**Background**
An integrator of display and teaching tanks fits out research institutes and science museums, one tank at a time. It needs a soft jellyfish swimming robot that carries its energy in the liquid filling its bell: a flow battery bell. Visitors see one swimmer drift freely, so there is no tether, and neither steering nor depth holding is asked for. Each tank has its own water, so the robot is trimmed on site.

**Goals**
- Beat about 50 times a minute, rise while beating and sink at rest.
- Run for 1.5 hours on one charge at full electrical load.
- Float upright, leaning no more than 10°.
- Look like a jellyfish with trailing tentacles, and glow in a dimmed tank without drawing power.
- Let the site's technician change the trim, and reach the motor and electronics, with hand tools and without cutting a bonded joint.

**Constraints**
- Volume: two a year.
- Size: no more than 280 mm across and 370 mm high in the water, tentacles included, to pass the tanks' service hatches.
- Mass: under 1 kg dry, with trim weights.
- Environment: tanks up to 1 m deep; dry spaces sealed to IP68 at that depth.
- Electrolyte, supplied by the integrator: 2 M zinc bromide with 3 M potassium chloride, about 1.5 g/ml, about 0.1 S/cm. It is corrosive and conducts. Free bromine must stay inside the cells.
- Filling: through a 5 mm tube, with the robot in the water.
- Charger, already on site: 12.6 V, 1 A, with a sealed two-pin M5 plug.
- Cost: a premium product. Cost comes after function, but nothing may depend on tooling that only pays over long runs.

Processes and suppliers are open.

The designer's answer:

**1. Six cells, set by the charger**
A charged zinc-bromine cell stands at about 1.8 V open and 1.6 V loaded. After a blocking diode the charger leaves about 12 V, or 2.0 V a cell on six. Seven would get 1.7 V and not charge. Six give 9.6 V. Motor (3.6 W) and electronics (0.85 W) take 4.45 W, so 1.5 h needs 4.45 / 9.6 × 1.5 = 0.70 Ah from every cell.

**2. A wide, flat stack across the bell**
Each bromine pocket runs from radius 17.3 to 42.85 mm and is 4.0 mm deep: 19.3 ml. At 3.4 mm the leaks would leave as little as 1.3 h. A slim stack inside the 60 mm stem would have pockets out to radius 26 at most. They would need 16.3 mm of depth for the same store, which adds 74 mm. With the crown at its highest that is about 410 mm against 370. So the stack is 120 mm across and 55 mm high, with the dry stem below it and the pump above.

**3. One crank beats the bell and pumps the battery**
A gearmotor in the stem turns a crank of 10 mm throw. It moves a central rod by 20 mm. The rod carries a stiff dome on a soft bellows, and six links from the dome rock six levers at the rim. A separate pump would have the same work to do, 9 N × 40 mm × 50/60 s = 0.3 W, but would need a second sealed drive. Cords to the rim only pull, so a spring would have to reopen the bell.

**4. What the crank needs and has**
- Pump: 1.8 kPa on a mean bellows radius of 39.5 mm is 9 N, or 0.09 N m at mid-stroke.
- With bell, bellows and sleeve: 0.08 N m steady and 0.19 N m peak, estimates to be tested.
- Motor: 0.12 N m steady. The bridge's 0.78 A limit should hold the peak at 0.23 N m. The gears bear 0.25 N m, only 9 % more, so the limit must be set by the motor's measured torque. It turns 85 rpm free, for 50 needed.
- At the limit the rod gets 0.23 / 0.010 = 23 N at mid-stroke. A jam near either end of the stroke could load rod and links more. What they bear there must be worked out; if it is too little, the rod needs a joint that yields.
- The 33 mm connecting rod leans 17.6° there, so the guide takes 23 × tan 17.6° = 7 N sideways.
- A 6802 bearing inside the crank takes the pin's side load, 23 / cos 17.6° = 24 N, off the motor's shaft. The load acts 11.2 mm in front of the bearing's middle, so 24 × 11.2 = 270 N mm of tilt remains, and the shaft may carry part of it through the play in the bearing and on its sliding seat.

**5. A rod passage with nothing that slides wet**
A lip seal that weeps would drip salt solution onto the motor and boards just below. Instead the 6 mm titanium rod runs in a dry tube through the stack. A soft sleeve is glued to tube and rod, and three folds hold spare wall for the stroke.

**6. Levers, and a skin that can follow them**
The inboard arm is 16 mm and the outboard reach 33.5 mm. The levers turn 77° and the rim tips travel 41 mm. A 20 mm arm would give only 60° and 33 mm. If the levers took the whole 23 N, each link would carry 3.8 N and each tip 1.8 N.
The bell is closed and full, so its volume cannot follow the tips. A pleat 14 mm high in the floor holds about 28 mm of spare skin and rolls out as the tips go down.

**7. Ways for liquid that do not short the cells**
The zinc electrodes stand up to 9 V apart in one liquid. A port of 20 mm² and 20 mm length is only 100 ohm. So the main stream passes only the top electrode, goes down the manifold and leaves under the base plate. The other five are fed and drained through ducts 2.2 × 1.3 mm and about 70 mm long: 0.07 / (10 × 2.86e-6) = 2450 ohm each.

**8. Keeping the bromine in**
Three frames milled from PP hold the bromine sides. Bromine meets only PP, FKM, titanium, carbon and the membranes (Nafion 115, a PTFE-based film, 0.127 mm). Each chamber holds 17.1 ml with 1 M of a complexing agent, which binds 0.0171 × 2 × 96485 / 3600 = 0.92 Ah. Its felt is two layers, 3.2 and 4.6 mm, squeezed together to 3.8 mm.

**9. Clamping at rim and middle**
At 0.2 MPa an 80/35 mm felt pushes with 813 N. Screws at the rim alone would leave the resin end plates to span 108 mm. Eight M3 screws hold the rim, and an M14 × 1.5 nut on the guide tube holds the middle. It pulls on the tube's printed thread with 650 N for good, so the resin's creep must be worked out.

**10. Staying upright**
Two steel discs, 40 g each, hang in a cup below the stem. The cup has room for five, but five would take the robot past 1 kg. The discs can be changed without opening the dry space. The pump dome keeps 0.3 L of air high on the axis, where it cannot run to one side.

**11. Dry stem, boards and leads**
Lid and switch cap seal with 1.5 mm O-rings in 1.2 mm gaps, a 20 % squeeze. Two titanium leads enter through a potted well in the roof. The boards share one pair of rails. No two sockets on a board are alike, and the leads are long enough for the boards to come out below.

**Making, at two a year**
- Printed resin: chamber, lid, plates, flow frames, dome, levers, links. There is no tooling, and closed ducts are possible.
- Moulded silicone with glow powder: both bell skins, 0.5 mm thick. Bellows and sleeve are moulded rubber, Shore A 30.
- Milled PP: sealed frames.
- Turned: aluminium crank and motor mount, titanium rods and pins, bronze wrist pin.
- Cut from sheet: titanium collectors, felts, membranes, fringe, weights.
- Bought: gearmotor, bearing, IP68 switch, M5 socket, O-rings, screws.

**Assembly**
1. Pot the leads in the chamber roof; fit the bell floor and its clamp ring.
2. Lay up the stack on four draw rods; fit hub nut and screws.
3. Join the cells, fill and plug the bromine chambers, glue the stack to the chamber, and cast both rows of tabs in epoxy.
4. Push in the rod with its crank; slide the motor through the side boss into the bearing.
5. Fit switch cap and boards.
6. Glue on sleeve and bellows; pin the levers; fit the dome and its links.
7. Glue the bell dome to the floor; close the lid; screw on the ballast; wrap the fringe; press the stopper into the filling valve.

For service, the lid comes off downward and the boards follow. With the switch cap and the mount screw out and the crank's set screw loosened, the motor leaves through the boss: its mount slides out of the bearing, which stays in the crank.

**Check against the brief**
- 280 × 370 mm: met. It is 248 mm across and 296 mm high; air may lift the slack crown by up to 40 mm, to 336 mm.
- Under 1 kg: not shown until everything is weighed. The pieces, with two steel discs, come to about 790 g. The liquid sealed in the bromine chambers adds 6 × 17.1 × 1.5 = 154 g, which makes 944 g. About 50 g of foam for the float, below, takes it to 994 g. That leaves 6 g for the float's fixing, the wires, the glue and the components on the boards, so another disc may have to come out. Three more discs would make it 994 + 3 × 40 = 1114 g. The float has to make up for them, and two discs must prove enough for trimming.
- 1.5 h at full load: missed by the sum, as long as charging ends at a count of 0.92 Ah. With bromine pockets 3.4 mm deep, leaks through ducts and membrane edges would leave an estimated 1.3 to 1.4 h at 4.45 W. At 4.0 mm, with the chambers charged full, it is at least 1.3 × 4.0 / 3.4 = 1.53 h, for 3.6 mm more height of stack and 23 g more liquid. But the leaks, up to 0.92 / 1.53 − 4.45 / 9.6 = 0.14 A, also run during charging, and the controller counts them as charge. The beating robot takes 4.45 / 12 = 0.37 A of the charger's 1 A, so 0.92 Ah takes 0.92 / 0.63 = 1.5 h. About 0.92 − 0.14 × 1.5 = 0.71 Ah is then left, for 0.71 / 0.60 = 1.2 h. The controller may take the leak off its count only once it is measured, and only the smallest of any cell. With so little to spare, a run at full load must then confirm the 1.5 h.
- 50 beats a minute: to be tested; the torque estimates allow it.
- Rising: missed by the sum. About 3.5 L of liquid weighs 3.5 × 0.5 × 9.81 = 17 N in water, against 6 × 1.8 = 11 N at the tips. Two discs in place of five take off 1 N, so a fixed float of 0.045 g/ml foam high in the bell must replace about (17 − 1) / (1.455 × 9.81) = 1.1 L of it. That is most of the room round the pump dome, so its clearance from dome, links and beating skin must be checked; rising and sinking are then to be tested.
- Lean below 10°: missed. With five discs and a liquid of 1.2 g/ml the side boss should list it 2 to 5°, at a metacentric height of only 1.3 to 2.4 mm by estimate. Electrolyte above about 1.24 g/ml needs more weights, and this one has about 1.5 g/ml, while the cup is full with five and the mass allows only two. The float has to right it instead; its place must be worked out.
- Jellyfish look: met, with a soft bell and 31 tentacles.
- IP68 at 1 m, and glow: to be tested.
- Bromine held in the cells: not shown. PP resists free bromine poorly, so a sample must be soaked in the charged liquid; if it suffers, the frames must be milled from PVDF. Some bromine also passes through Nafion. How much gets into the bell must be measured, and any that stays free there calls for another membrane. The seals are to be tested. The chambers have no vent, and a charger left on without a limit would make more bromine than the agent binds and press it out past the plugs. So a transistor on the controller board stands between charger and stack. The controller counts the charge and opens it at 0.92 Ah, which is what the agent can bind; with the robot off, it stays open. The count is kept while the robot is off and starts again at zero only from a flat stack. Flat means under 1 V across all six cells, read before the transistor closes: at the 8.4 V where the motor stops, some cells may still hold bromine. Whether it holds over many charges is to be tested, and a charged chamber must pass a pressure test before the robot is charged in a tank.
- 5 mm filling tube: met, with a valve of 5 mm bore in the bell.
- Charger: its plug fits the two-pin M5 socket under the lid, but the robot charges afloat, and the socket is sealed only when plugged or capped. A way to plug in with dry contacts must be worked out.
- Trim and electronics within reach: met. One M4 screw frees the cup and two M2 screws the lid, and spring catches hold the boards.
- Motor within reach without cutting a bond: met. Glued into the crank's bearing, its mount would be caught, since the bearing is too wide to leave through the boss. So the mount has a close sliding fit of 0.01 mm there, and the set screw holds the crank. How much more tilt then falls on the motor's shaft must be checked.
- The stack is bonded and potted too, so its membranes cannot be changed without cutting it open.
- Cost: not costed. No long-run tooling is used.

**Too heavy to rise**
The model that follows doesn't have the float yet. Rising and floating upright both need it, so it holds up the release.

design.py (build123d, millimetres) builds the pieces and their assembly, and ends with product, the parts list, where each made piece names the folder of its shop programs. Its other words: bodies: what moves as one, the first standing still; joins: how the copies of a body hold; joints: a tree, each at 0 in the pose drawn; loops: pins that close a linkage; cables: drawn only; order: each copy with the way it comes from, and how far; show: about six seconds of the product at work; stands: false if it is held, hung or bolted down; along: threaded on before the wire is fixed; slings: cloth or cord fast to two bodies; bends: pressed aside as the other moves; in_place: wound, tied or threaded where it sits; yearly: how many are made in a year; spec: the ratings, loads, sizes and flows of such a product; drives: what moves each axis; balances: it walks, flies, swims or balances. Part 1 of 3:

FILE: design.py
"""Jellyfish robot whose bell is the tank of a six-cell zinc bromide flow battery.

One gearmotor turns a crank in the dry stem. The crank lifts the central rod; the pump dome on the rod
drives electrolyte through the cell stack and rocks six levers, which beat the rim of the bell.
"""
import math

from build123d import *


# Bell, as it stands filled in water; z = 0 is the tip of the longest tentacle
SKIN = 0.5  # wall of dome and floor
BELL_R, BELL_H, RIM_Z = 116, 125, 171  # the dome is half an ellipsoid on the rim's mean height
TIP_R, TIP_Z = 120, 166  # the seam at a lever's tip
SCALLOP_IN, SCALLOP_UP = 5, 11  # the seam between two tips
LIP = 3.5  # glued flange of the seam
FOLD, FOLD_W, FOLD_H = 2, 12, 62  # two folds rise from each tip
# Spare skin stands in a rolling pleat of the floor, between the levers' tips and the seam, and open to the water below.
# It rolls out as the tips go down and so lengthens the bell's side: the bell keeps its volume without stretching
PLEAT_H, PLEAT_IN = 14, 3.1  # its crest above the seam, and the floor's edge inside the seam
PLEAT_MOUTH, PLEAT_CREST = 2, 1  # its gap below and above
NECK_Z, COLLAR_Z, COLLAR_TOP = 138, 106, 143.2  # the floor's collar on the stem
RIB_Z, RIB, RIB_GROOVE = 141.1, 1.1, 0.7  # sealing rib inside the collar, squeezed a quarter in the stem's groove
RING_Z, RING_T, RING_BITE = 139.2, 1.7, 0.05  # silicone takes no glue on resin, so a closed ring in the bell clamps the collar
LEVERS = [45 + 60 * k for k in range(6)]
DOME_STEPS, FLOOR_STEPS = 16, 6  # sections to a gore
VALVE_AZIMUTH, VALVE_ANGLE = 135, 30
VALVE_FLANGE, VALVE_D, VALVE_BORE, VALVE_L = 16, 9, 5, 7
STOPPER_D, STOPPER_BARB = 5.4, 5.9  # stretches the valve 8 % and catches behind it
STOPPER_HEAD, PULL_TAB_H, PULL_TAB_T = 8, 10, 1.6  # its tab for finger and thumb

# Stem
STEM_D, STEM_H, WALL, ROOF = 60, 70, 2, 2
BASE_Z = 144  # roof of the chamber, underside of the stack
STEM_Z = BASE_Z - STEM_H
STEM_R, STEM_IN = STEM_D / 2, STEM_D / 2 - WALL
BOSS_D, BOSS_FROM, BOSS_TO = 23, 14.5, 66  # side boss for motor and switch, along +y
MOUNT_BORE, MOUNT_STEP, CAP_BORE, CAP_DEPTH, CAP_PANEL, CAP_RING = 18, 29.7, 20, 4, 2, 17.5
WAY_W, WAY_H, WAY_TO, WAY_WALL = 6.6, 10, 44, 1.8  # the switch's plug passes over the motor
EAR_AT, EAR_ANGLE, EAR_D, EAR_L = 13.4, 65, 6, 7  # two ears for the switch cap's screws
PILOT_D, KEY_D, KEY_AT = 16, 3, (10, -10)  # the stack's pilot and key in the roof
LID_SKIRT, LID_SPIGOT, LID_FLOOR = 16, 10, 1.6
LID_SCREW_Z, LID_RING_Z, LID_RING = 3.8, 7.5, 53.5  # above the chamber's edge; the O-ring is greased
LID_SCREWS, LID_RELIEF = (90, 270), 0.35  # where the fringe is open; the relief lets the O-ring pass their holes
LID_SCREW_L, LID_CLEAR, LID_HEAD, INSERT_D, INSERT_L = 5, 2.2, 4.2, 3, 3  # M2 screws in bonded inserts
LID_KEY, LID_KEY_W, LID_KEY_H = 60, 3, 3.5  # the lid's lug finds its notch before the O-ring grips
PRY_NOTCHES, PRY_W, PRY_H = (120, 300), 6, 1.2  # for a flat blade
CHARGE_AZIMUTH, CHARGE_R, CHARGE_Z, CHARGE_D, CHARGE_WAY = 120, 25, 60, 5, 4  # sealed M5 socket under the lid, where no tentacles hang
COVER_PILOT, COVER_CLEAR, COVER_HEAD, GLAND = 1.8, 2.4, 4.6, 1.2  # holes of the cap's 2.2 screws; radial room of the covers' O-rings
CUP_D, CUP_H, CUP_WALL = 40, 55, 1.5  # it carries the weights low inside the fringe
VENTS, VENT_W, VENT_H, CUP_NOTCHES = (90, 210, 330), 5, 3, 8  # air leaves the cup and the lid's skirt, however the cup is turned
WEIGHT_D, WEIGHT_BORE, WEIGHT_T, WEIGHTS, WEIGHT_ROOM = 36, 5.2, 5, 2, 5  # the cup has room for five; two keep the robot under 1 kg
WEIGHT_NUT = 2  # clamps any number of weights in the cup, which is then screwed to the lid by hand
POST_D, POST_NUT = 11.2, 2  # bonded nut above the end of the lid's post
FIT = 0.1  # on the diameter of printed pilots that are bonded

# Fringe: a strip round the stem whose two ends run out along the side boss
FRINGE_R, FRINGE_T = STEM_R + SKIN, 0.6
FRINGE_LEAVES = 20  # azimuth at which each end leaves the stem
FRINGE_TOP, HEM_TOP, HEM_Z = 112, 63, 55
FRINGE_LOW = (203, 337)  # azimuths between which only the hem goes round
TAIL, TAIL_SLANT = 52, 0.3
TENTACLES = [43, 47, 41, 49, 44, 48, 46, 49, 40, 45, 33, 29, 46, 55, 50, 36, 45, 48, 43]  # lengths, round the stem
TAIL_TENTACLES = [46, 48, 45, 47, 44, 41]
TENTACLE_GAP, TENTACLE_TIP = 0.9, 0.8

# Crank drive
CRANK_Z, THROW, CRANK_ANGLE = 94, 10, -20
CRANK_D, CRANK_WEB, CRANK_Y = 28, 5.3, 3
BEARING_BORE, BEARING_D, BEARING_W = 15, 24, 5  # 6802 inside the crank, on the mount's nose: it takes the pin's side load, but the motor's shaft may carry part of the tilt
SEAT_D, SHOULDER_D, SHOULDER_H = BEARING_D - 0.01, 22, 0.4  # its outer ring is pressed in up to a shoulder
CRANK_T = CRANK_WEB + SHOULDER_H + BEARING_W
CRANK_CHAMFER, CRANK_LEAD_IN = 0.5, 0.3
SET_SCREW_L, SET_RELIEF, SET_SCREW_Z = 6, 6, 2.8  # M3 on the shaft's flat, sunk in the rim and locked with thread adhesive
CONROD, BIG_END_W, FORK_W = 33, 5.6, 11
WRIST_D, CRANK_PIN_D, CRANK_PIN_L, CRANK_PIN_THREAD = 3, 4, 6, 5
ROD_D, ROD_L, ROD_TAIL = 6, 150.6, 3.5  # length from the wrist pin to the top
ROD_TAP, ROD_TAP_L, ROD_DRILL, ROD_DRILL_L = 3, 8, 2.5, 10.5  # M3 for the pump dome's screw
RUN, PIN_FIT = 0.3, 0.1  # play of a printed eye; glue gap round a pin of bright rod
WRIST_PLAY, PIN_CHAMFER = 0.05, 0.3
PIN_STOP = 0.7  # each pin goes in dry against a stop in the far cheek, and a drop of epoxy then closes the near one
STACK_VOLTS, MOTOR_WATTS, ELECTRONICS_WATTS = 9.6, 3.6, 0.85
MOUNT_WALL, MOUNT_FLANGE, MOUNT_COLLAR, MOUNT_PLAY = 1.6, 1, 1.5, 0.1
NOSE_PLAY, NOSE_BORE, BUSH_BORE = 0.01, 12.4, 4.05  # close sliding fit in the bearing, so that the motor comes out; room for the motor's screws; pilot of its bush
CRADLE_PLAY, CRADLE_R = 0.7, 2  # milled pocket round the gearbox
MOUNT_SCREW_AT, MOUNT_SCREW_SEAT = 4.3, 11.3  # M2.5 from below, behind the motor's face: it draws the mount down in its bore
MOTOR_Y = CRANK_Y + CRANK_T + MOUNT_FLANGE
MOTOR_W, MOTOR_H, GEARBOX_L, CAN_L = 12, 10, 9, 15  # micro metal gearmotor
SHAFT_D, SHAFT_FLAT, SHAFT_L, MOTOR_SCREWS = 3, 2.5, 10, 9

# Cell stack
STACK_D, CELLS, PITCH = 120, 6, 5.5  # the pitch of the membranes across a flow frame
MEMBRANE = 0.127  # Nafion 115; the screws draw the frames onto it, and O-rings seal its bromine side
FRAME, PLATE, BASE_PLATE = PITCH - MEMBRANE, 6, 9
TOP_EAVES, TOP_CROWN, TOP_SKIN, TOP_HOOP = 8.5, 12.5, 1, 3  # inside the bellows the top plate rises to the hub nut; a hoop over the inner O-ring ties its ribs
FELT_D, FELT_BORE = 80, 35
BROMINE_D = 86  # the bromine felt fills its frame out to the O-ring's wall
ZINC_FELT, BROMINE_FELT = 1.5, 3.8  # as squeezed in their pockets from 3.2, and from two layers of 3.2 and 4.6
MESH_T = 0.2
SLOT_ROWS, SLOT_PITCH, SLOT_W = 5, 4.2, 2.8  # narrow, so that the felt stays out of the channels
ZINC_POCKET, BROMINE_POCKET, POCKET_PLAY = ZINC_FELT + MESH_T, BROMINE_FELT + MESH_T, 0.2
SEALED_WEB = 1.5  # between the two bromine pockets of a frame
SEALED_FRAME = 2 * BROMINE_POCKET + SEALED_WEB  # thicker than a flow frame, to store the bromine of a whole run
FELT_GRIP, COLLECTOR_D = 0.15, 79.4  # each felt is a push fit in its pocket, so that it stays when it faces down
TAB_W, TAB_R, TAB_SLOT, TAB_SLOT_W, TRENCH_R = 5, 65, 0.6, 5.6, 48
TAB_UP, TAB_DOWN = 135, 315  # azimuth of the tab in pockets that open upward, and downward
TUBE_D, TUBE_PITCH, TUBE_END_D = 14, 1.5, 12  # dry guide tube of the rod; M14 x 1.5 below the sleeve's seat
HUB_NUT_FLATS, HUB_NUT_H, TUBE_THREAD_L = 21, 7, 12  # a thin nut on the tube clamps the middle of the stack with 650 N
MANIFOLD_D, INLET_R = 25, 23
HUB_R, HUB_Z = 8.3, 9  # the top plate's collar on the tube
CHANNEL, RIBS, RIB_W, LAND = 0.6, 32, 0.8, 1  # ribs carry each zinc collector over a shallow channel; a land over the ducts backs the O-rings
RIB_SPANS = ((19.8, 27.5), (30, 37.5))  # radii; ring galleries lie between them
STRONG_RIB_W, MAIN_RIB_W, BEAM_W = 1.2, 3, 7  # the end plates' ribs bear 0.2 MPa of the felts
TOP_RIBS_FROM, BASE_RIBS_FROM = 21, (16, 24)  # radii at which their shorter ribs begin
TOP_BEAM, BASE_BEAM = ((20, 1.6), (40, BEAM_W)), ((17, MAIN_RIB_W), (22, STRONG_RIB_W), (32, STRONG_RIB_W), (41, BEAM_W))  # radius and width along the rib from the tube to each screw
GUSSET_R, BEAM_ROOT = 5.4, 4  # in the base plate it sweeps up into the tube, and is rounded into the edge of the skin
# The six zinc electrodes stand up to 9 V apart in one liquid. Only the top one lies in the pump's main stream, which leaves under the base plate's web;
# the other five are fed and drained through ducts of about 2500 ohm each, which keep the current through the liquid to 22 mA
DUCT_W, FEED_R, FEED_ARC, DRAIN_R, DRAIN_ARC = 2.2, 15, (0, 240), 43, (45, 135)  # azimuths from the tab
BASE_SKIN, BASE_WEB = 1, 1.2  # below and above the main stream
OUTLET_R = 42  # it leaves sideways into the recess under the rim, so that the skin stays whole
OUTER_RING, INNER_RING, CORD, GROOVE_W, GROOVE_H = 88, 28, 1.5, 2, 1.15  # O-rings, squeezed 23 %
RING_STRETCH = 1.01  # keeps them in grooves that face down
SCREW_R, SCREW_CLEAR, SCREWS = 54, 3.4, [22.5 + 45 * k for k in range(8)]
NUT_POCKET, RECESS, STACK_SCREW_L = 5.8, 5.2, 55
WINDOW_R, WINDOW_W, WINDOW_ARC = 51, 8.4, 10  # lightening windows of the base plate
PORT_R, PORT_D, PORT_OFF = 52.5, 10, 12  # round ones on each side of the tabs
WAIST_R, EAR_ROOT = 47.3, 3.5  # above it the rim is cut back between ears for the screws and the tabs
SCREW_EAR_W, TOP_EAR_W, TAB_EAR_W = 6.6, 9, 12  # the top plate's ears bear the screws' heads
SPOKES, SEALED_SPOKE_W, SPOKE_ROOT = 4, 1.5, 1.6  # centre each frame on the tube
FILL_D, FILL_MOUTH, FILL_ANGLE, FILL_SUNK = 1.5, 2.1, 45, 3  # syringe hole of each sealed chamber, below the face
FILL_PLUG_D, FILL_PLUG_L, FILL_PLUG_OUT = 1.8, 7, 3  # FKM cord, squeezed 17 % in it
SEAT_W, SEAT_H, SEAT_L, SEAT_R, SEAT_LEAD_IN = 8.4, 4.2, 6, 55.5, 0.3  # seat of a bromine tab's gland in the end of its ear
TUNNEL_H, BREAK_IN = 1.5, 0.45  # the tab's way under the O-ring; it and the syringe hole end just inside the pocket
TAB_GLAND_L, TAB_GLAND_GRIP, TAB_GLAND_NOSE = 8, 0.4, 0.7  # FKM, squeezed 16 %; its outer end stands in the potting
POT_COVER, POT_CORNER, POT_END = 1.5, 4, 4.5  # epoxy over the links, and its reach onto an end plate
STRAP_T, STRAP_BEND, STRAP_LEG = 0.3, 0.5, 5  # series link
STRAP_R = TAB_R + STRAP_BEND + 0.3
LEAD_D, LEAD_OFF, LEAD_APART, LEAD_IN, LEAD_WAY = 1.2, 4, 3, 21, 1.8  # the two leads under the base plate
WELL_R, WELL_D, WELL_H, WELL_WALL = 22, 8, 6, 1.4  # they are potted in the chamber's roof and leak-tested before the stack goes on
STACK_Z = BASE_Z + BASE_PLATE  # the lowest membrane
MEMBRANE_Z = [STACK_Z + k * PITCH + (k + 1) // 2 * (SEALED_FRAME - FRAME) for k in range(CELLS)]
TOP_Z = MEMBRANE_Z[-1] + MEMBRANE + PLATE

# Pump
DOME_R, DOME_WALL, DOME_SKIRT = 54, 0.8, 10
FLANGE_R, FLANGE_T, GUSSET_H, GUSSET_W = 67, 1.2, 20, 2
DOME_SEAT, DOME_SOCKET, DOME_BOSS_D = 60, 3, 10  # the rod's top above the flange's underside, and its socket
CUFF_BORE, CUFF_DEPTH, CUFF_LEAD_IN = 7.4, 4, 0.5  # the boss goes over the sleeve's upper cuff and squeezes it a quarter, so that no air leaves by the screw
BUTTON_R, BUTTON_H, DOME_SCREW_SUNK = 25, 1.5, 2  # the bell's crown lies on this smooth boss at the top of the stroke; the screw is sunk in it
BLEED_D, BLEED_ANGLE = 2, 90  # from the pole: air leaves here on filling, so that the top cell floods; what stays above it steadies the robot
# Bellows and sleeve are Shore A 30; moulded, not printed
BELLOWS_R, BELLOWS_WAIST, BELLOWS_FOOT, BELLOWS_WALL, BELLOWS_FLANGE = 50, 32, 44, 0.85, 1.3
SLEEVE_D, SLEEVE_WALL, SLEEVE_CUFF, SLEEVE_CLEAR = 22, 0.9, 6, 0.3
SLEEVE_FOLDS, SLEEVE_BEND, SLEEVE_ROOT = 3, 1.2, 5.2  # folds at its foot hold 23 of spare wall for the stroke
BEAD_W, BEAD_H = 1.5, 0.4  # a bead in each glued cuff lies in a groove of tube or rod

# Levers
PIVOT_R, PIVOT_Z = 80, 161
ARM, ARM_BEND = 16, 9  # inboard arm; the side rod hangs this much below its line
LUG_R, LUG_DROP, LINK = 66, 4, 52.6
LEVER_W, JOINT_W, SIDE_PLAY, EYE_R, PIN_D = 5, 10, 0.2, 3, 2
HUB_W, BRACKET_W, PIVOT_EYE_R = 11, 19, 3.5  # the link swings between the bracket's cheeks
SIDE_ROD_D, SIDE_ROD_FROM, SIDE_ROD_TO, SOCKET_D, SOCKET_L = 3, 3, 33.5, 6.4, 13  # measured from the pivot
TIP_BEAD = 5.4
TIP_POCKET_L, TIP_POCKET_WALL, WING_W = 13, 1, 20  # grips each side rod and its bead, and holds them to the floor's edge

# Boards, upright at the wall opposite the motor
BOARD_T, BOARD_Y, RAIL_GRIP = 1.6, -23.6, 1
BOARD_W, CONTROLLER_H, DRIVER_H = 18, 36, 18
CATCH_L, CATCH_T, CATCH_RAMP = 14, 1.5, 1.8  # the end of each rail springs in under a lug of the controller
BOARD_LUG, BOARD_LUG_H = 0.8, 2.5  # the driver has none, and passes between the catches
BOARD_Z = STEM_Z + LID_SPIGOT + 2 * SIDE_PLAY + CATCH_RAMP
CONTROLLER_Z = BOARD_Z + CONTROLLER_H / 2
DRIVER_Z = CONTROLLER_Z + (CONTROLLER_H + DRIVER_H) / 2 + SIDE_PLAY
PH_PITCH, PH_HOLE, PH_MATED, PH_GRIP = 2, 0.75, 8, 0.06  # JST PH
CONTROLLER_SOCKETS = {"J1": (-3.5, -14.5, 3), "J2": (4.5, -14.5, 2), "J3": (0, 15.5, 5), "J4": (-2.4, -8.7, 4)}  # stack, switch, driver, charger: x, y, ways; no two are alike
DRIVER_SOCKETS = {"J1": (0, -5, 5), "J2": (1, 6.3, 2)}  # controller, motor
WAYS = {2: "Two-way", 3: "Three-way", 4: "Four-way", 5: "Five-way"}
WIRE_D, WIRE_BEND = 1, 3.3  # bends in diameters

UP = (Align.CENTER, Align.CENTER, Align.MIN)
DOWN = (Align.CENTER, Align.CENTER, Align.MAX)
OUTWARD = (Align.MIN, Align.CENTER, Align.MIN)


def sin(angle):
    return math.sin(math.radians(angle))


def cos(angle):
    return math.cos(math.radians(angle))


def polar(r, azimuth, z=0, across=0):
    return (r * cos(azimuth) - across * sin(azimuth), r * sin(azimuth) + across * cos(azimuth), z)


def wrist_z(crank):
    return CRANK_Z + THROW * sin(crank) + math.sqrt(CONROD**2 - (THROW * cos(crank)) ** 2)


def arm_angle(crank):
    """How far the levers' inboard arms stand above level."""
    inward, rise = PIVOT_R - LUG_R, wrist_z(crank) + ROD_L - DOME_SEAT - LUG_DROP - PIVOT_Z
    reach = math.hypot(inward, rise)
    return math.degrees(math.atan2(rise, inward) - math.acos((ARM**2 + reach**2 - LINK**2) / (2 * ARM * reach)))


def seam_z(crank):
    return PIVOT_Z - SIDE_ROD_TO * sin(arm_angle(crank) + ARM_BEND)


WRIST_Z = wrist_z(CRANK_ANGLE)
FLANGE_Z = WRIST_Z + ROD_L - DOME_SEAT
BELLOWS_H = FLANGE_Z - TOP_Z
HUB_NUT_Z = TOP_Z - PLATE + TOP_CROWN
SLEEVE_Z = HUB_NUT_Z + HUB_NUT_H + TUBE_PITCH
SLEEVE_L = WRIST_Z + ROD_L - DOME_SOCKET - SLEEVE_CLEAR - SLEEVE_Z
ARM_ANGLE = arm_angle(CRANK_ANGLE)
DROOP = ARM_ANGLE + ARM_BEND
BEAD_AT = PIVOT_R + SIDE_ROD_TO * cos(DROOP)
KNEE_R, KNEE_Z = PIVOT_R - ARM * cos(ARM_ANGLE), PIVOT_Z + ARM * sin(ARM_ANGLE)
LINK_LEAN = math.degrees(math.asin((LUG_R - KNEE_R) / LINK))
CONROD_LEAN = -math.degrees(math.asin(THROW * cos(CRANK_ANGLE) / CONROD))


def turned(points):
    """A half section (r, z) revolved about Z."""
    with BuildPart() as part:
        with BuildSketch(Plane.XZ):
            with BuildLine():
                Polyline(points, close=True)
            make_face()
        revolve(axis=Axis.Z)
    return part.part


def ring(inner_r, outer_r, z0, z1):
    return turned([(inner_r, z0), (outer_r, z0), (outer_r, z1), (inner_r, z1)])


def lead_in(d, z, way, size=0.4):
    """The cone that chamfers the mouth of a bore d at height z; way is the side on which the bore lies."""
    return turned([(0, z), (d / 2 + size, z), (d / 2 - 0.1, z + way * (size + 0.1)), (0, z + way * (size + 0.1))])


def spoked(inner_r, outer_r, ribs, width):
    """The openings of a ring between its radial ribs."""
    with BuildSketch() as openings:
        Circle(outer_r)
        Circle(inner_r, mode=Mode.SUBTRACT)
        with PolarLocations(inner_r - 1, ribs):
            Rectangle(outer_r, width, align=(Align.MIN, Align.CENTER), mode=Mode.SUBTRACT)
    return openings.sketch


def radial_ribs(start, end, count, width, first=0):
    with BuildSketch() as ribs:
        with PolarLocations(start, count, first):
            Rectangle(end - start, width, align=(Align.MIN, Align.CENTER))
    return ribs.sketch


def arc_slots(r, width, half_angle, azimuths):
    with BuildSketch() as slots:
        for a in azimuths:
            with BuildLine(mode=Mode.PRIVATE) as centre:
                CenterArc((0, 0), r, a - half_angle, 2 * half_angle)
            SlotArc(centre.line.edge(), width)
    return slots.sketch


# ---------------------------------------------------------------- bell


def curve(points):
    return Edge.make_spline([Vector(p) for p in points], parameters=list(range(len(points))))


def lines(*points):
    return [Edge.make_line(a, b) for a, b in zip(points, points[1:])]


def seam(t):
    """Radius and height of the seam, t of the way from one lever to the next."""
    return TIP_R - SCALLOP_IN * sin(180 * t), TIP_Z + SCALLOP_UP * sin(180 * t)


def dome_line(t, inside):
    """The dome's meridian from the crown to the seam, on its outer or inner face."""
    rim_r, rim_z = seam(t)
    from_tip = min(t, 1 - t) * TIP_R * math.pi / 3
    wall, points = SKIN * inside, []
    for angle in range(0, 91, 5):
        pull, height = max(0, angle / 45 - 1) ** 2, BELL_H * cos(angle)
        fold = FOLD * sum(math.exp(-(((from_tip - way * height) / FOLD_W) ** 2)) for way in (1, -1)) * sin(180 * min(height / FOLD_H, 1))
        r = (BELL_R - wall) * sin(angle) + (rim_r - BELL_R) * pull + fold
        points.append((r, RIM_Z + (BELL_H - wall) * cos(angle) + (rim_z - RIM_Z) * pull))
    if not inside:
        points[-1] = (rim_r, rim_z + SKIN)
    return points


def floor_line(t, inside):
    """The floor's meridian from the collar to the pleat, on its outer or inner face."""
    rim_r, rim_z = seam(t)
    start, end, rise = STEM_R + SKIN, rim_r - SKIN, rim_z - SKIN - NECK_Z
    share = (rim_r - PLEAT_IN - SKIN * inside - start) / (end - start)
    points = []
    for k in range(9):
        u = share * k / 8
        thick = SKIN * (1 + 0.2 * sin(180 * u * u))
        points.append((start + (end - start) * u, NECK_Z + rise * (0.2 * u + 0.8 * u**2.6) + (thick if inside else SKIN - thick)))
    return points


def pleat_edges(t, inside):
    """From the floor's edge over the pleat's crest and out to the edge of the lip, on the outer or inner face."""
    (r, z), wall = seam(t), SKIN * inside
    centre, level, bend = r - PLEAT_IN + PLEAT_CREST / 2, z + PLEAT_H - PLEAT_CREST / 2 - SKIN, PLEAT_CREST / 2 + wall
    crest, lip_z = [(centre - bend, level), (centre, level + bend), (centre + bend, level)], z - SKIN + wall
    return [*lines(floor_line(t, inside)[-1], crest[0]), Edge.make_three_point_arc(*crest), *lines(crest[-1], (r - PLEAT_IN + PLEAT_MOUTH + wall, lip_z), (r + LIP, lip_z))]


def collar_line():
    """The inside of the collar with its rib, from the top down."""
    return [(STEM_R, COLLAR_TOP), (STEM_R, RIB_Z + 1.1), (STEM_R - RIB, RIB_Z + 0.5), (STEM_R - RIB, RIB_Z - 0.5), (STEM_R, RIB_Z - 1.1), (STEM_R, COLLAR_Z)]


def gored(section, steps=DOME_STEPS):
    """One gore, lofted from lever to lever through radial sections, and repeated round the axis."""
    sections = [Plane.XZ.rotated((0, 0, LEVERS[0] + 60 * k / steps)) * Wire(section(k / steps)) for k in range(steps + 1)]
    gore = Shell.make_loft(sections)
    return Solid(Shell([face.rotate(Axis.Z, a - LEVERS[0]) for a in LEVERS for face in gore.faces()]))


def dome_section(t):
    outer, inner, (r, z) = dome_line(t, False), dome_line(t, True), seam(t)
    return [curve(outer), *lines(outer[-1], (r + LIP, z + SKIN), (r + LIP, z), inner[-1]), curve(inner[::-1])]


def floor_section(t):
    outer, inner, (r, z) = floor_line(t, False), floor_line(t, True), seam(t)
    rim = [*pleat_edges(t, False), *lines((r + LIP, z - SKIN), (r + LIP, z)), *pleat_edges(t, True)[::-1]]
    return [curve(outer), *rim, curve(inner[::-1]), *lines(inner[0], (STEM_R + SKIN, COLLAR_TOP), *collar_line(), (STEM_R + SKIN, COLLAR_Z), outer[0])]


def valve_place():
    """On the dome's outer face, z along its normal."""
    lean = math.degrees(math.atan2(BELL_H * sin(VALVE_ANGLE), BELL_R * cos(VALVE_ANGLE)))
    return Rot(0, 0, VALVE_AZIMUTH) * Pos(BELL_R * sin(VALVE_ANGLE), 0, RIM_Z + BELL_H * cos(VALVE_ANGLE)) * Rot(0, lean, 0)


def make_bell_dome():
    skin = gored(dome_section)
    with BuildPart() as dome:
        add(skin)
        with Locations(valve_place()):
            Cylinder(VALVE_D / 2, 6, mode=Mode.SUBTRACT)
    return dome.part


def make_bell_floor():
    skin = gored(floor_section, FLOOR_STEPS)
    with BuildPart() as floor:
        add(skin)
    return floor.part


def make_collar_ring():
    """It is pushed down over the wetted collar, and the base plate keeps it there."""
    r, height = STEM_R + SKIN - RING_BITE, BASE_Z - RING_Z
    with BuildPart() as clamp:
        add(turned([(r + 0.5, 0), (r + RING_T - 0.4, 0), (r + RING_T, 0.4), (r + RING_T, height), (r, height), (r, 0.9)]))
    return clamp.part


def valve_section():
    flange, neck, bore = VALVE_FLANGE / 2, VALVE_D / 2, VALVE_BORE / 2
    sag = [r * r / (2 * BELL_R) for r in (neck, flange)]  # the flange lies on the dome's curve
    return [(bore + 0.5, 1.2), (flange - 2, 1.2), (flange, 0.5), (flange, -sag[1]), (neck, -sag[0]), (neck, 0.8 - VALVE_L), (neck - 0.8, -VALVE_L), (bore, -VALVE_L), (bore, 0.7)]


def make_refill_valve():
    with BuildPart() as valve:  # takes a 5 mm filling tube
        add(turned(valve_section()))
    return valve.part


def make_valve_stopper():
    r, barb, head = STOPPER_D / 2, -VALVE_L - 0.2, STOPPER_HEAD / 2
    with BuildPart() as stopper:
        add(turned([(0, barb - 3), (VALVE_BORE / 2 - 0.4, barb - 3), (STOPPER_BARB / 2, barb - 0.5), (r, barb), (r, 1.2), (head - 0.6, 1.2), (head, 1.8), (head, 2.2), (head - 0.6, 2.6), (0, 2.6)]))
        with BuildSketch(Plane.XZ):  # pull tab with a thick edge
            with Locations((0, 2)):
                Rectangle(PULL_TAB_T, PULL_TAB_H - 1, align=(Align.CENTER, Align.MIN))
            with Locations((0, 1 + PULL_TAB_H)):
                Circle(PULL_TAB_T)
        extrude(amount=head - 1, both=True)
    return stopper.part


def lever_place(azimuth):
    """At the pivot, x along the side rod."""
    return Rot(0, 0, azimuth) * Pos(PIVOT_R, 0, PIVOT_Z) * Rot(0, DROOP, 0)


def tip_place(azimuth):
    """At the middle of a side rod's bead, x along the rod."""
    return lever_place(azimuth) * Pos(SIDE_ROD_TO)


def beaded_rod(length, wall=0):
    with BuildPart() as rod:
        Sphere(TIP_BEAD / 2 + wall, rotation=(0, 90, 0))
        with BuildSketch(Plane.YZ):
            Circle(SIDE_ROD_D / 2 + wall)
        extrude(amount=-length)
    return rod.part


def make_tip_pocket():
    """A sleeve with a bulb for the bead, on a flat wing that is glued to the foot of the pleat's inner leaf and hinges there."""
    def corner(t):
        floor, top = floor_line(t, True), seam(t)[1] + PLEAT_H
        return [*lines((0, RIM_Z + BELL_H), (floor[-1][0], top), floor[-1]), curve(floor[::-1]), *lines(floor[0], (0, floor[0][1]))]

    inside = tip_place(LEVERS[0]).inverse() * gored(corner, FLOOR_STEPS)
    sleeve, room = beaded_rod(TIP_POCKET_L, TIP_POCKET_WALL), beaded_rod(TIP_POCKET_L + 1)
    with BuildPart() as pocket:
        add(sleeve)
        with Locations((-TIP_BEAD / 2, 0, 0)):
            Box(3 * TIP_BEAD, WING_W, TIP_POCKET_WALL, align=(Align.MIN, Align.CENTER, Align.MAX))
        add(inside, mode=Mode.INTERSECT)
        add(room, mode=Mode.SUBTRACT)
    return pocket.part


# ---------------------------------------------------------------- fringe

FRINGE_ARC = 180 + 2 * FRINGE_LEAVES
TENTACLE_PITCH = math.radians(FRINGE_ARC) * (FRINGE_R + FRINGE_T / 2) / len(TENTACLES)


def tentacle(middle, length, slant=0):
    """Outline (along the strip, z) of one pointed strip, from its left root round the tip to its right root."""
    half = (TENTACLE_PITCH - TENTACLE_GAP) / 2
    side = [(half, 0), (0.85 * half, 0.6 * length), (TENTACLE_TIP / 2, length)]
    return [(middle + way * w - slant * drop * (drop / length), HEM_Z - drop) for way, edge in ((-1, side), (1, side[::-1])) for w, drop in edge]


def tail_outline():
    """One end of the strip, from where it leaves the stem."""
    count = len(TAIL_TENTACLES)
    strips = [p for k, length in enumerate(TAIL_TENTACLES) for p in tentacle((k + 0.5) * TENTACLE_PITCH, length, TAIL_SLANT * (k + 1) / count)]
    rounding = [(TAIL * cos(a), CRANK_Z - 8 + (FRINGE_TOP - CRANK_Z + 8) * sin(a)) for a in range(0, 91, 10)]
    return [(0, HEM_Z), *strips, (count * TENTACLE_PITCH, HEM_Z), (TAIL - 2, HEM_Z + 16), *rounding]


def make_fringe():
    start = 180 - FRINGE_LEAVES
    with BuildPart() as fringe:
        for a0, a1, top in ((start, FRINGE_LOW[0], FRINGE_TOP), (*FRINGE_LOW, HEM_TOP), (FRINGE_LOW[1], start + FRINGE_ARC, FRINGE_TOP)):
            with BuildSketch(Plane.XZ.rotated((0, 0, a0))):
                with Locations((FRINGE_R, HEM_Z)):
                    Rectangle(FRINGE_T, top - HEM_Z, align=Align.MIN)
            revolve(axis=Axis.Z, revolution_arc=a1 - a0)
        for k, length in enumerate(TENTACLES):
            azimuth = start + FRINGE_ARC * (k + 0.5) / len(TENTACLES)
            with BuildPart():
                with BuildSketch(Plane.YZ.rotated((0, 0, azimuth)).offset(FRINGE_R - 1)):
                    with BuildLine():
                        Polyline(tentacle(0, length), close=True)
                    make_face()
                extrude(amount=3, dir=polar(1, azimuth))
                add(ring(FRINGE_R, FRINGE_R + FRINGE_T, -1, HEM_Z), mode=Mode.INTERSECT)
        with BuildSketch(Plane.YZ.rotated((0, 0, FRINGE_LEAVES)).offset(FRINGE_R)):
            with BuildLine():
                Polyline(tail_outline(), close=True)
            make_face()
        tail = extrude(amount=FRINGE_T, dir=polar(1, FRINGE_LEAVES))
        mirror(tail, Plane.YZ)
    return fringe.part


# ---------------------------------------------------------------- stem

ALONG_BOSS = Pos(0, 0, CRANK_Z) * Rot(-90, 0, 0)  # z along the motor's axis, +y; its y points down
WELL_PLACE = Rot(0, 0, TAB_DOWN) * Pos(WELL_R, 0, BASE_Z)  # on the roof; x points out along the leads
CHARGE_PLACE = Rot(0, 0, CHARGE_AZIMUTH) * Pos(CHARGE_R, 0, CHARGE_Z)
SPIGOT_IN = STEM_IN - GLAND - 1.2


def board_rails():
    """Both boards slide up one pair of rails to a stop, and a catch at each rail's end springs in under them."""
    cheek, low, front = BOARD_W / 2 + SIDE_PLAY, BOARD_Z - CATCH_RAMP - SIDE_PLAY, BOARD_Y + BOARD_T + 1.4
    arm, slit = cheek + BOARD_LUG, 0.6
    with BuildPart() as rails:
        with BuildSketch(Plane.XY.offset(low)):
            with Locations((BOARD_W / 2 - RAIL_GRIP, front)):
                Rectangle(RAIL_GRIP + SIDE_PLAY + BOARD_LUG + CATCH_T, 10, align=(Align.MIN, Align.MAX))
            Circle(STEM_IN + 0.5, mode=Mode.INTERSECT)
        extrude(amount=BASE_Z - ROOF - low)
        with Locations((0, BOARD_Y, low)):
            Box(cheek, BOARD_T + RUN, DRIVER_Z + DRIVER_H / 2 + SIDE_PLAY - low, align=Align.MIN, mode=Mode.SUBTRACT)
            Box(arm, 10, CATCH_L, align=Align.MIN, mode=Mode.SUBTRACT)
            Box(BOARD_W, slit, CATCH_L, align=Align.MIN, mode=Mode.SUBTRACT)
        with BuildSketch(Plane.YZ):  # lead-in of the slot
            Polygon((BOARD_Y + BOARD_T + RUN, low + CATCH_L), (front - 0.3, low + CATCH_L), (BOARD_Y + BOARD_T + RUN, low + CATCH_L + 2), align=None)
        extrude(amount=cheek, dir=(1, 0, 0), mode=Mode.SUBTRACT)
        with BuildSketch(Plane.XZ.offset(-front)):
            Polygon((arm, low), (arm, BOARD_Z), (cheek, BOARD_Z), (cheek, low + CATCH_RAMP), align=None)
        extrude(amount=front - BOARD_Y - slit, dir=(0, -1, 0))
        mirror(about=Plane.YZ)
    return rails.part


def lid_key(play=0):
    """The lid's lug as seen from outside; with play, its flared notch."""
    half, top, flare = LID_KEY_W / 2 + play, STEM_Z + LID_KEY_H + play, 6 * play
    with BuildSketch(Plane.YZ.rotated((0, 0, LID_KEY)).offset(STEM_IN - 0.5)) as outline:
        Polygon((-half - flare, STEM_Z), (half + flare, STEM_Z), (half + flare / 6, STEM_Z + 1.2), (half, top - 1), (half - 0.7, top), (0.7 - half, top), (-half, top - 1), (-half - flare / 6, STEM_Z + 1.2), align=None)
    return outline.sketch


def make_chamber():
    mouth, groove = STEM_IN + LID_RELIEF, STEM_R - RIB_GROOVE
    rails, notch, ear_outline = board_rails(), lid_key(RUN / 2), ears()
    with BuildPart() as chamber:
        add(turned([(PILOT_D / 2, BASE_Z - ROOF), (STEM_IN - 1, BASE_Z - ROOF), (STEM_IN, BASE_Z - ROOF - 1), (STEM_IN, STEM_Z + LID_RING_Z - 1.3), (mouth, STEM_Z + LID_RING_Z - 2.3),
                    (mouth, STEM_Z + 0.6), (mouth + 0.3, STEM_Z), (STEM_R, STEM_Z), (STEM_R, RIB_Z - 1.9), (groove, RIB_Z - 1.3), (groove, RIB_Z + 1.3), (STEM_R, RIB_Z + 1.9),
                    (STEM_R, COLLAR_TOP), (STEM_R - 0.6, BASE_Z), (PILOT_D / 2 + 0.4, BASE_Z), (PILOT_D / 2, BASE_Z - 0.4)]))
        # side boss: the motor mount's bore and screw, the way for the wires above it, and the seat of the switch cap
        add(ALONG_BOSS * ring(0, BOSS_D / 2, BOSS_FROM, BOSS_TO))
        with Locations((0, STEM_IN - WAY_WALL, CRANK_Z)):
            Box(WAY_W + 2 * WAY_WALL, WAY_TO - STEM_IN + 2 * WAY_WALL, WAY_H + WAY_WALL, align=(Align.CENTER, Align.MIN, Align.MIN))
        with BuildSketch(Plane(ALONG_BOSS).offset(BOSS_TO)):
            add(ear_outline)
            with PolarLocations(EAR_AT, 2, EAR_ANGLE):
                Circle(COVER_PILOT / 2, mode=Mode.SUBTRACT)
        extrude(amount=-EAR_L)
        add(ALONG_BOSS * turned([(0, BOSS_FROM), (MOUNT_BORE / 2, BOSS_FROM), (MOUNT_BORE / 2, MOUNT_STEP - 0.3), (MOUNT_BORE / 2 + 0.3, MOUNT_STEP), (CAP_BORE / 2, MOUNT_STEP), (CAP_BORE / 2, BOSS_TO - 1),
                                 (CAP_BORE / 2 + 0.4, BOSS_TO), (0, BOSS_TO)]), mode=Mode.SUBTRACT)
        with Locations((0, BOSS_FROM, CRANK_Z)):
            Box(WAY_W, WAY_TO - BOSS_FROM, WAY_H, align=(Align.CENTER, Align.MIN, Align.MIN), mode=Mode.SUBTRACT)
            Box(WAY_W, STEM_IN - WAY_WALL - BOSS_FROM, BOSS_D, align=(Align.CENTER, Align.MIN, Align.MIN), mode=Mode.SUBTRACT)
        with Locations(mount_screw_place()):
            Cylinder(2.6, 1, align=UP, mode=Mode.SUBTRACT)
            Cylinder(1.45, MOUNT_SCREW_SEAT, align=DOWN, mode=Mode.SUBTRACT)
        add(ring(SPIGOT_IN - RUN, STEM_IN, STEM_Z, STEM_Z + LID_SPIGOT + SIDE_PLAY), mode=Mode.SUBTRACT)  # room for the lid
        add(rails)
        # roof: key for the stack, and the well in which the leads are potted
        with Locations((*KEY_AT, BASE_Z)):
            Cone(KEY_D / 2 - FIT / 2, KEY_D / 2 - 0.3, LEAD_WAY - RUN, align=UP)
        with Locations(WELL_PLACE):
            Cylinder(WELL_D / 2 + WELL_WALL, WELL_H + WELL_WALL, align=DOWN)
            Cylinder(WELL_D / 2, WELL_H, align=DOWN, mode=Mode.SUBTRACT)
            with Locations(*[(LEAD_IN - WELL_R, way * LEAD_APART / 2, 0) for way in (1, -1)]):
                Cylinder((LEAD_D + RUN) / 2, WELL_H + WELL_WALL, align=DOWN, mode=Mode.SUBTRACT)
        # edge: the lid's screws, its key, and two notches to pry it off
        with Locations(*lid_screw_places()):
            CounterSinkHole(LID_CLEAR / 2, LID_HEAD / 2, WALL + 0.5, 90)
        extrude(notch, 2 * WALL, dir=polar(1, LID_KEY), mode=Mode.SUBTRACT)
        with Locations(*[Rot(0, 0, a) * Pos(STEM_R - WALL / 2, 0, STEM_Z) for a in PRY_NOTCHES]):
            Box(2 * WALL, PRY_W, PRY_H, align=UP, mode=Mode.SUBTRACT)
    return chamber.part


def ears():
    with BuildSketch() as outline:
        with PolarLocations(EAR_AT - 2, 2, EAR_ANGLE):
            SlotCenterToCenter(4, EAR_D)
    return outline.sketch


def lid_screw_places():
    return [Rot(0, 0, a) * Pos(STEM_R, 0, STEM_Z + LID_SCREW_Z) * Rot(0, 90, 0) for a in LID_SCREWS]


def cap_screw_places():
    return [ALONG_BOSS * Pos(polar(EAR_AT, a, BOSS_TO + CAP_PANEL)) for a in (EAR_ANGLE, EAR_ANGLE + 180)]


def mount_screw_place():
    return Pos(0, MOTOR_Y + MOUNT_SCREW_AT, CRANK_Z - MOUNT_SCREW_SEAT) * Rot(180, 0, 0)


def make_potting():
    """Sealant round the two leads in their well: it keeps the chamber dry and takes their pull."""
    x, low = LEAD_IN - WELL_R, LEAD_WAY / 2
    with BuildPart() as potting:
        Cylinder(WELL_D / 2, WELL_H, align=DOWN)
        for y in (LEAD_APART / 2, -LEAD_APART / 2):
            with BuildLine():
                FilletPolyline((WELL_D, y, low), (x, y, low), (x, y, -2 * WELL_H), radius=WIRE_BEND * LEAD_D)
            with BuildSketch(Plane.YZ.offset(WELL_D)):
                with Locations((y, low)):
                    Circle(LEAD_D / 2)
            sweep(mode=Mode.SUBTRACT)
    return potting.part


CUP_TOP = STEM_Z - LID_FLOOR
WEIGHTS_TOP = CUP_TOP - CUP_H + CUP_WALL + WEIGHTS * WEIGHT_T
POST_Z = WEIGHTS_TOP + (WEIGHT_ROOM - WEIGHTS) * WEIGHT_T + WEIGHT_NUT + 0.4
INSERT_SUNK = STEM_R - STEM_IN - 0.1  # from the stem's outside


def make_lid():
    spigot, root, top, groove = STEM_IN - FIT, STEM_IN - GLAND, STEM_Z + LID_SPIGOT, STEM_Z + LID_RING_Z
    lug, post = lid_key(), POST_D / 2
    with BuildPart() as lid:
        add(turned([(0, STEM_Z), (SPIGOT_IN, STEM_Z), (SPIGOT_IN, top), (spigot - 0.5, top), (spigot, top - 0.8), (spigot, groove + 1), (root, groove + 1), (root, groove - 1), (spigot, groove - 1),
                    (spigot, groove - 1.6), (spigot + LID_RELIEF, groove - 2.6), (spigot + LID_RELIEF, STEM_Z), (STEM_R, STEM_Z), (STEM_R, HEM_TOP + 2), (FRINGE_R, HEM_TOP + 1), (FRINGE_R, STEM_Z - LID_SKIRT), (STEM_R - 0.6, STEM_Z - LID_SKIRT), (STEM_R - 1.4, CUP_TOP), (0, CUP_TOP)]))
        extrude(lug, WALL + 0.4, dir=polar(1, LID_KEY))
        add(turned([(CUP_D / 2 + 0.1, CUP_TOP), (CUP_D / 2 + 0.1, CUP_TOP - 4.5), (CUP_D / 2 + 0.6, CUP_TOP - 5), (CUP_D / 2 + 1.6, CUP_TOP - 5), (CUP_D / 2 + 1.6, CUP_TOP)]))  # socket of the cup
        with Locations(*[Rot(0, 0, a) * Pos(post, 0, CUP_TOP - VENT_H) for a in VENTS]):
            Box(STEM_R, VENT_W, VENT_H, align=OUTWARD, mode=Mode.SUBTRACT)
        # post that carries the cup, with a slot for its nut
        add(turned([(2.25, POST_Z + 0.4), (2.65, POST_Z), (post - 0.4, POST_Z), (post, POST_Z + 0.4), (post, CUP_TOP), (0, CUP_TOP), (0, CUP_TOP - 2), (2.25, CUP_TOP - 2)]))
        with BuildSketch(Plane.XY.offset(POST_Z + POST_NUT)):
            RegularPolygon(3.6, 6, major_radius=False)
            Rectangle(7, 7.2, align=(Align.MIN, Align.CENTER))
        extrude(amount=3.4, mode=Mode.SUBTRACT)
        # blind bosses for the two inserts
        with Locations(*[polar(SPIGOT_IN - 0.9, a, STEM_Z) for a in LID_SCREWS]):
            Box(7, 3.6, LID_SCREW_Z + 3, align=UP)
        with Locations(*lid_screw_places()):
            Cylinder((INSERT_D + PIN_FIT) / 2, INSERT_SUNK + INSERT_L, align=DOWN, mode=Mode.SUBTRACT)
            Cylinder(LID_CLEAR / 2, LID_SCREW_L + 0.9, align=DOWN, mode=Mode.SUBTRACT)
        # boss of the charging socket, and the way for its wires inside the spigot
        with Locations(CHARGE_PLACE):
            Cylinder(CHARGE_D / 2 + 2.1, CUP_TOP - CHARGE_Z, align=UP)
            Cylinder((CHARGE_D + PIN_FIT) / 2, CUP_TOP - CHARGE_Z - 1, align=UP, mode=Mode.SUBTRACT)
            with Locations((SPIGOT_IN - CHARGE_R - CHARGE_WAY / 2 - 0.1, 0, STEM_Z - CHARGE_Z)):
                Cylinder(CHARGE_WAY / 2, 5, align=DOWN, mode=Mode.SUBTRACT)
        add(CHARGE_PLACE * lead_in(CHARGE_D + PIN_FIT, 0, 1, PIN_CHAMFER), mode=Mode.SUBTRACT)
    return lid.part

def make_ballast_cup():
    r = CUP_D / 2
    with BuildPart() as cup:
        add(turned([(2.25, 0), (r - 1, 0), (r, 1), (r, CUP_H - 0.4), (r - 0.4, CUP_H), (r - CUP_WALL, CUP_H), (r - CUP_WALL, CUP_WALL), (2.25, CUP_WALL)]))
        with Locations(Pos(0, 0, CUP_H - 10) * Rot(0, 90, 0)):  # it floods
            Cylinder(1.5, CUP_D + 2, mode=Mode.SUBTRACT)
        with Locations((0, 0, CUP_H)), PolarLocations(r, CUP_NOTCHES):
            Box(4 * CUP_WALL, VENT_W, VENT_H, align=DOWN, mode=Mode.SUBTRACT)
    return cup.part


def make_weight():
    with BuildPart() as weight:
        with BuildSketch():
            Circle(WEIGHT_D / 2)
            Circle(WEIGHT_BORE / 2, mode=Mode.SUBTRACT)
        extrude(amount=WEIGHT_T)
    return weight.part


MOUNT_NOSE, MOUNT_END = -MOUNT_FLANGE - BEARING_W, MOUNT_STEP + MOUNT_COLLAR - MOTOR_Y  # from the motor's face


def mount_line():
    """The motor mount's outside (r, z), from the bearing's nose back to the collar."""
    nose, r, collar, c = (BEARING_BORE - NOSE_PLAY) / 2, (MOUNT_BORE - MOUNT_PLAY) / 2, CAP_BORE / 2 - SIDE_PLAY, CRANK_LEAD_IN
    return [(nose - CRANK_CHAMFER, MOUNT_NOSE), (nose, MOUNT_NOSE + CRANK_CHAMFER), (nose, -MOUNT_FLANGE), (r - c, -MOUNT_FLANGE), (r, c - MOUNT_FLANGE),
            (r, MOUNT_END - MOUNT_COLLAR), (collar, MOUNT_END - MOUNT_COLLAR), (collar, MOUNT_END)]


def make_motor_mount():
    """Along z from the motor's face; y points down. It slides in through the boss until its collar meets the step."""
    with BuildPart() as mount:
        add(turned([*mount_line(), (BUSH_BORE / 2, MOUNT_END), (BUSH_BORE / 2, -MOUNT_WALL), (NOSE_BORE / 2, -MOUNT_WALL), (NOSE_BORE / 2, MOUNT_NOSE)]))
        with BuildSketch():  # the motor's cradle, open above for the wires
            with Locations((0, MOTOR_H / 2 + CRADLE_PLAY)):
                RectangleRounded(MOTOR_W + 2 * CRADLE_PLAY, 2 * CAP_BORE, CRADLE_R, align=(Align.CENTER, Align.MAX))
        extrude(amount=MOUNT_END, mode=Mode.SUBTRACT)
        with GridLocations(MOTOR_SCREWS, 0, 2, 1):
            Cylinder(0.9, MOUNT_WALL, align=DOWN, mode=Mode.SUBTRACT)
        with Locations(Pos(0, 0, MOUNT_SCREW_AT) * Rot(-90, 0, 0)):
            Cylinder(1.25, MOUNT_BORE, align=UP, mode=Mode.SUBTRACT)
    return mount.part


def make_switch_cap():
    r, root, groove = CAP_BORE / 2 - FIT, CAP_BORE / 2 - GLAND, -CAP_DEPTH / 2
    with BuildPart() as cap:
        add(turned([(0, -CAP_DEPTH), (r - 0.3, -CAP_DEPTH), (r, 0.3 - CAP_DEPTH), (r, groove - 1), (root, groove - 1), (root, groove + 1), (r, groove + 1), (r, 0),
                    (BOSS_D / 2, 0), (BOSS_D / 2, CAP_PANEL), (0, CAP_PANEL)]))
        extrude(ears(), CAP_PANEL)
        with Locations((0, 0, CAP_PANEL)):
            Hole(6.1)  # 12.2 panel hole of an M12 push button
            with PolarLocations(EAR_AT, 2, EAR_ANGLE):
                CounterSinkHole(COVER_CLEAR / 2, COVER_HEAD / 2, CAP_PANEL, 90)
    return cap.part


# ---------------------------------------------------------------- crank drive


def make_crank():
    """The crank pin's thread lies on +x, the set screw on +y."""
    with BuildPart() as crank:
        Cylinder(CRANK_D / 2, CRANK_T, align=UP)
        chamfer(crank.edges().filter_by(GeomType.CIRCLE), CRANK_CHAMFER)
        with Locations((0, 0, CRANK_T)):  # the bearing's seat and shoulder
            CounterBoreHole(SHOULDER_D / 2, SEAT_D / 2, BEARING_W, CRANK_T - CRANK_WEB)
        with Locations((0, 0, 0), (THROW, 0, 0)):
            Cylinder(SHAFT_D / 2, CRANK_T, align=UP, mode=Mode.SUBTRACT)
        add([lead_in(SHAFT_D, CRANK_WEB, -1, CRANK_LEAD_IN), lead_in(SEAT_D, CRANK_T, -1, CRANK_LEAD_IN)], mode=Mode.SUBTRACT)
        with Locations(Pos(0, CRANK_D / 2, SET_SCREW_Z) * Rot(-90, 0, 0)):
            CounterBoreHole(1.5, 1.7, SET_RELIEF, CRANK_D / 2)
    return crank.part


def make_connecting_rod():
    """Big end at the origin, fork up z, pins along y."""
    with BuildPart() as rod:
        with BuildSketch(Plane.XZ):
            Circle(5)
            with Locations((0, CONROD / 2)):
                Rectangle(8, CONROD)
        extrude(amount=BIG_END_W / 2, both=True)
        with BuildSketch(Plane.XZ):
            with Locations((0, CONROD)):
                Circle(4)
                Rectangle(8, 8, align=(Align.CENTER, Align.MAX))
        extrude(amount=FORK_W / 2, both=True)
        with Locations((0, 0, CONROD - 5)):
            Box(10, ROD_D + 2 * SIDE_PLAY, 10, align=UP, mode=Mode.SUBTRACT)
        add(Rot(90, 0, 0) * eye(CRANK_PIN_D + RUN, BIG_END_W), mode=Mode.SUBTRACT)
        add(Pos(0, 0, CONROD) * Rot(-90, 0, 0) * pin_seat(WRIST_D + WRIST_PLAY, FORK_W), mode=Mode.SUBTRACT)
    return rod.part


def eye(d, width, lead=0.3):
    """A pin hole along z with a lead-in at each end."""
    r, h = d / 2, width / 2
    return turned([(0, -h), (r + lead, -h), (r, lead - h), (r, h - lead), (r + lead, h), (0, h)])


def pin_seat(d, width, lead=0.3):
    """A pin hole along z with a lead-in at -z, and at +z a stop with a small hole to drain it and push the pin out."""
    r, h = d / 2, width / 2
    return turned([(0, -h), (r + lead, -h), (r, lead - h), (r, h - PIN_STOP), (r / 2, h - PIN_STOP), (r / 2, h), (0, h)])


WRIST_PIN_L, PIVOT_PIN_L, LEVER_PIN_L = (width - 2 * PIN_STOP for width in (FORK_W, JOINT_W, BRACKET_W))


def pin_section(d, length):
    r, c = d / 2, PIN_CHAMFER
    return [(0, 0), (r - c, 0), (r, c), (r, length - c), (r - c, length), (0, length)]


def make_wrist_pin():
    with BuildPart() as pin:
        add(turned(pin_section(WRIST_D - WRIST_PLAY, WRIST_PIN_L)))
    return pin.part


def make_pivot_pin():
    with BuildPart() as pin:
        add(turned(pin_section(PIN_D, PIVOT_PIN_L)))
    return pin.part


def make_lever_pin():
    with BuildPart() as pin:
        add(turned(pin_section(PIN_D, LEVER_PIN_L)))
    return pin.part


ROD_GROOVE = ROD_L - DOME_SOCKET - SLEEVE_CLEAR - SLEEVE_CUFF / 2


def bead_line(r, z):
    """The bead of a sleeve's cuff on a seat of radius r, or its groove, from below."""
    return [(r, z - BEAD_W / 2), (r - BEAD_H, z - BEAD_W / 2), (r - BEAD_H, z + BEAD_W / 2), (r, z + BEAD_W / 2)]


def make_central_rod():
    r, c, drill, floor = ROD_D / 2, CRANK_CHAMFER, ROD_DRILL / 2, ROD_L - ROD_DRILL_L
    with BuildPart() as rod:
        add(turned([(0, -ROD_TAIL), (r - c, -ROD_TAIL), (r, c - ROD_TAIL), *bead_line(r, ROD_GROOVE), (r, ROD_L - PIN_CHAMFER), (r - PIN_CHAMFER, ROD_L),
                    (ROD_TAP / 2, ROD_L), (ROD_TAP / 2, ROD_L - ROD_TAP_L), (drill, ROD_L - ROD_TAP_L), (drill, floor), (0, floor - 0.6 * drill)]))
        Cylinder(WRIST_D / 2, 2 * ROD_D, rotation=(90, 0, 0), mode=Mode.SUBTRACT)
    return rod.part


# ---------------------------------------------------------------- cell stack

POCKET_IN, POCKET_OUT = FELT_BORE / 2 - POCKET_PLAY, FELT_D / 2 - FELT_GRIP
BROMINE_OUT, BROMINE_TAB = BROMINE_D / 2 - FELT_GRIP, BROMINE_POCKET - MESH_T / 2  # the pocket's wall; the tab's middle below the face
GROOVES = [RING_STRETCH * bore / 2 for bore in (INNER_RING, OUTER_RING)]
WINDOWS = [a for a in range(0, 360, 45) if a not in (TAB_UP, TAB_DOWN, *LEVERS)]


def face_place(z, up):
    """A face of a frame or plate: z points out of it, x along the tab of its pocket."""
    return Pos(0, 0, z) * (Rot(0, 0, TAB_UP) if up else Rot(0, 0, TAB_DOWN) * Rot(180, 0, 0))


def tab_slot(depth):
    """From the floor of a pocket under the O-ring's track, then an open trench to the rim, which is poured full round the tab."""
    with BuildPart() as slot:
        with Locations((FELT_D / 2 - 1, 0, -depth)):
            Box(TAB_R - FELT_D / 2, TAB_SLOT_W, TAB_SLOT, align=OUTWARD)
        with Locations((TRENCH_R, 0, -depth)):
            Box(TAB_R - TRENCH_R - 1, TAB_SLOT_W, depth, align=OUTWARD)
    return slot.part


def duct(r, arc, r_in, r_out):
    """An arc of radius r, with a radial leg from r_in at its start and one to r_out at its end."""
    bend = arc_slots(r, DUCT_W, (arc[1] - arc[0]) / 2, [sum(arc) / 2])
    with BuildSketch() as way:
        add(bend)
        for end, azimuth in zip((r_in, r_out), arc):
            with PolarLocations((r + end) / 2, 1, azimuth):
                Rectangle(abs(end - r), DUCT_W - 0.2)
    return way.sketch


def zinc_pocket():
    """What is cut from a face for a zinc electrode: its pocket, the channel behind it, and its long ducts from the manifold and to the rim."""
    floor, tab = ZINC_POCKET + CHANNEL, tab_slot(ZINC_POCKET)
    ducts = [duct(FEED_R, FEED_ARC, MANIFOLD_D / 2 - 1, POCKET_IN + 1), duct(DRAIN_R, DRAIN_ARC, POCKET_OUT - 1, WAIST_R + 2)]
    ribs = [radial_ribs(start, end, RIBS, RIB_W) for start, end in RIB_SPANS]
    with BuildPart() as room:
        add(ring(POCKET_IN, POCKET_OUT, -floor, 0))
        for way in ducts:
            extrude(Pos(0, 0, -floor) * way, floor - LAND, dir=(0, 0, 1))
        for row in ribs:
            extrude(Pos(0, 0, -floor) * row, CHANNEL, dir=(0, 0, 1), mode=Mode.SUBTRACT)
        add(tab)
    return room.part


def corners_on(sketch, r):
    """Where ears or spokes meet a circle about the origin; the circle's own start on the x axis is no corner."""
    return [v for v in sketch.vertices() if abs(math.hypot(v.X, v.Y) - r) < 0.01 and abs(v.Y) > 0.01]


def stack_outline(bore, ear_w=SCREW_EAR_W, ear_r=STACK_D / 2, tab=TAB_UP):
    """A disc with an ear for each screw, and one for each row of tabs."""
    with BuildSketch() as outline:
        Rectangle(2 * ear_r, TAB_EAR_W, rotation=tab)
        Circle(STACK_D / 2, mode=Mode.INTERSECT)
        Circle(WAIST_R)
        with PolarLocations(WAIST_R, len(SCREWS), SCREWS[0]):
            SlotCenterToCenter(2 * (SCREW_R - WAIST_R), ear_w)
        fillet(corners_on(outline, WAIST_R), EAR_ROOT)
        add(stack_holes(bore), mode=Mode.SUBTRACT)
    return outline.sketch


def stack_holes(bore):
    with BuildSketch() as holes:
        Circle(bore / 2)
        with PolarLocations(SCREW_R, len(SCREWS), SCREWS[0]):
            Circle(SCREW_CLEAR / 2)
    return holes.sketch


def sealed_outline():
    rim = stack_outline(MANIFOLD_D, ear_r=SEAT_R, tab=0)
    with BuildSketch() as outline:
        add(rim)
        with PolarLocations((TUBE_D + RUN) / 2, SPOKES, 180 / SPOKES):
            Rectangle((MANIFOLD_D - TUBE_D) / 2, SEALED_SPOKE_W, align=(Align.MIN, Align.CENTER))
        fillet(corners_on(outline, MANIFOLD_D / 2), SPOKE_ROOT)
    return outline.sketch
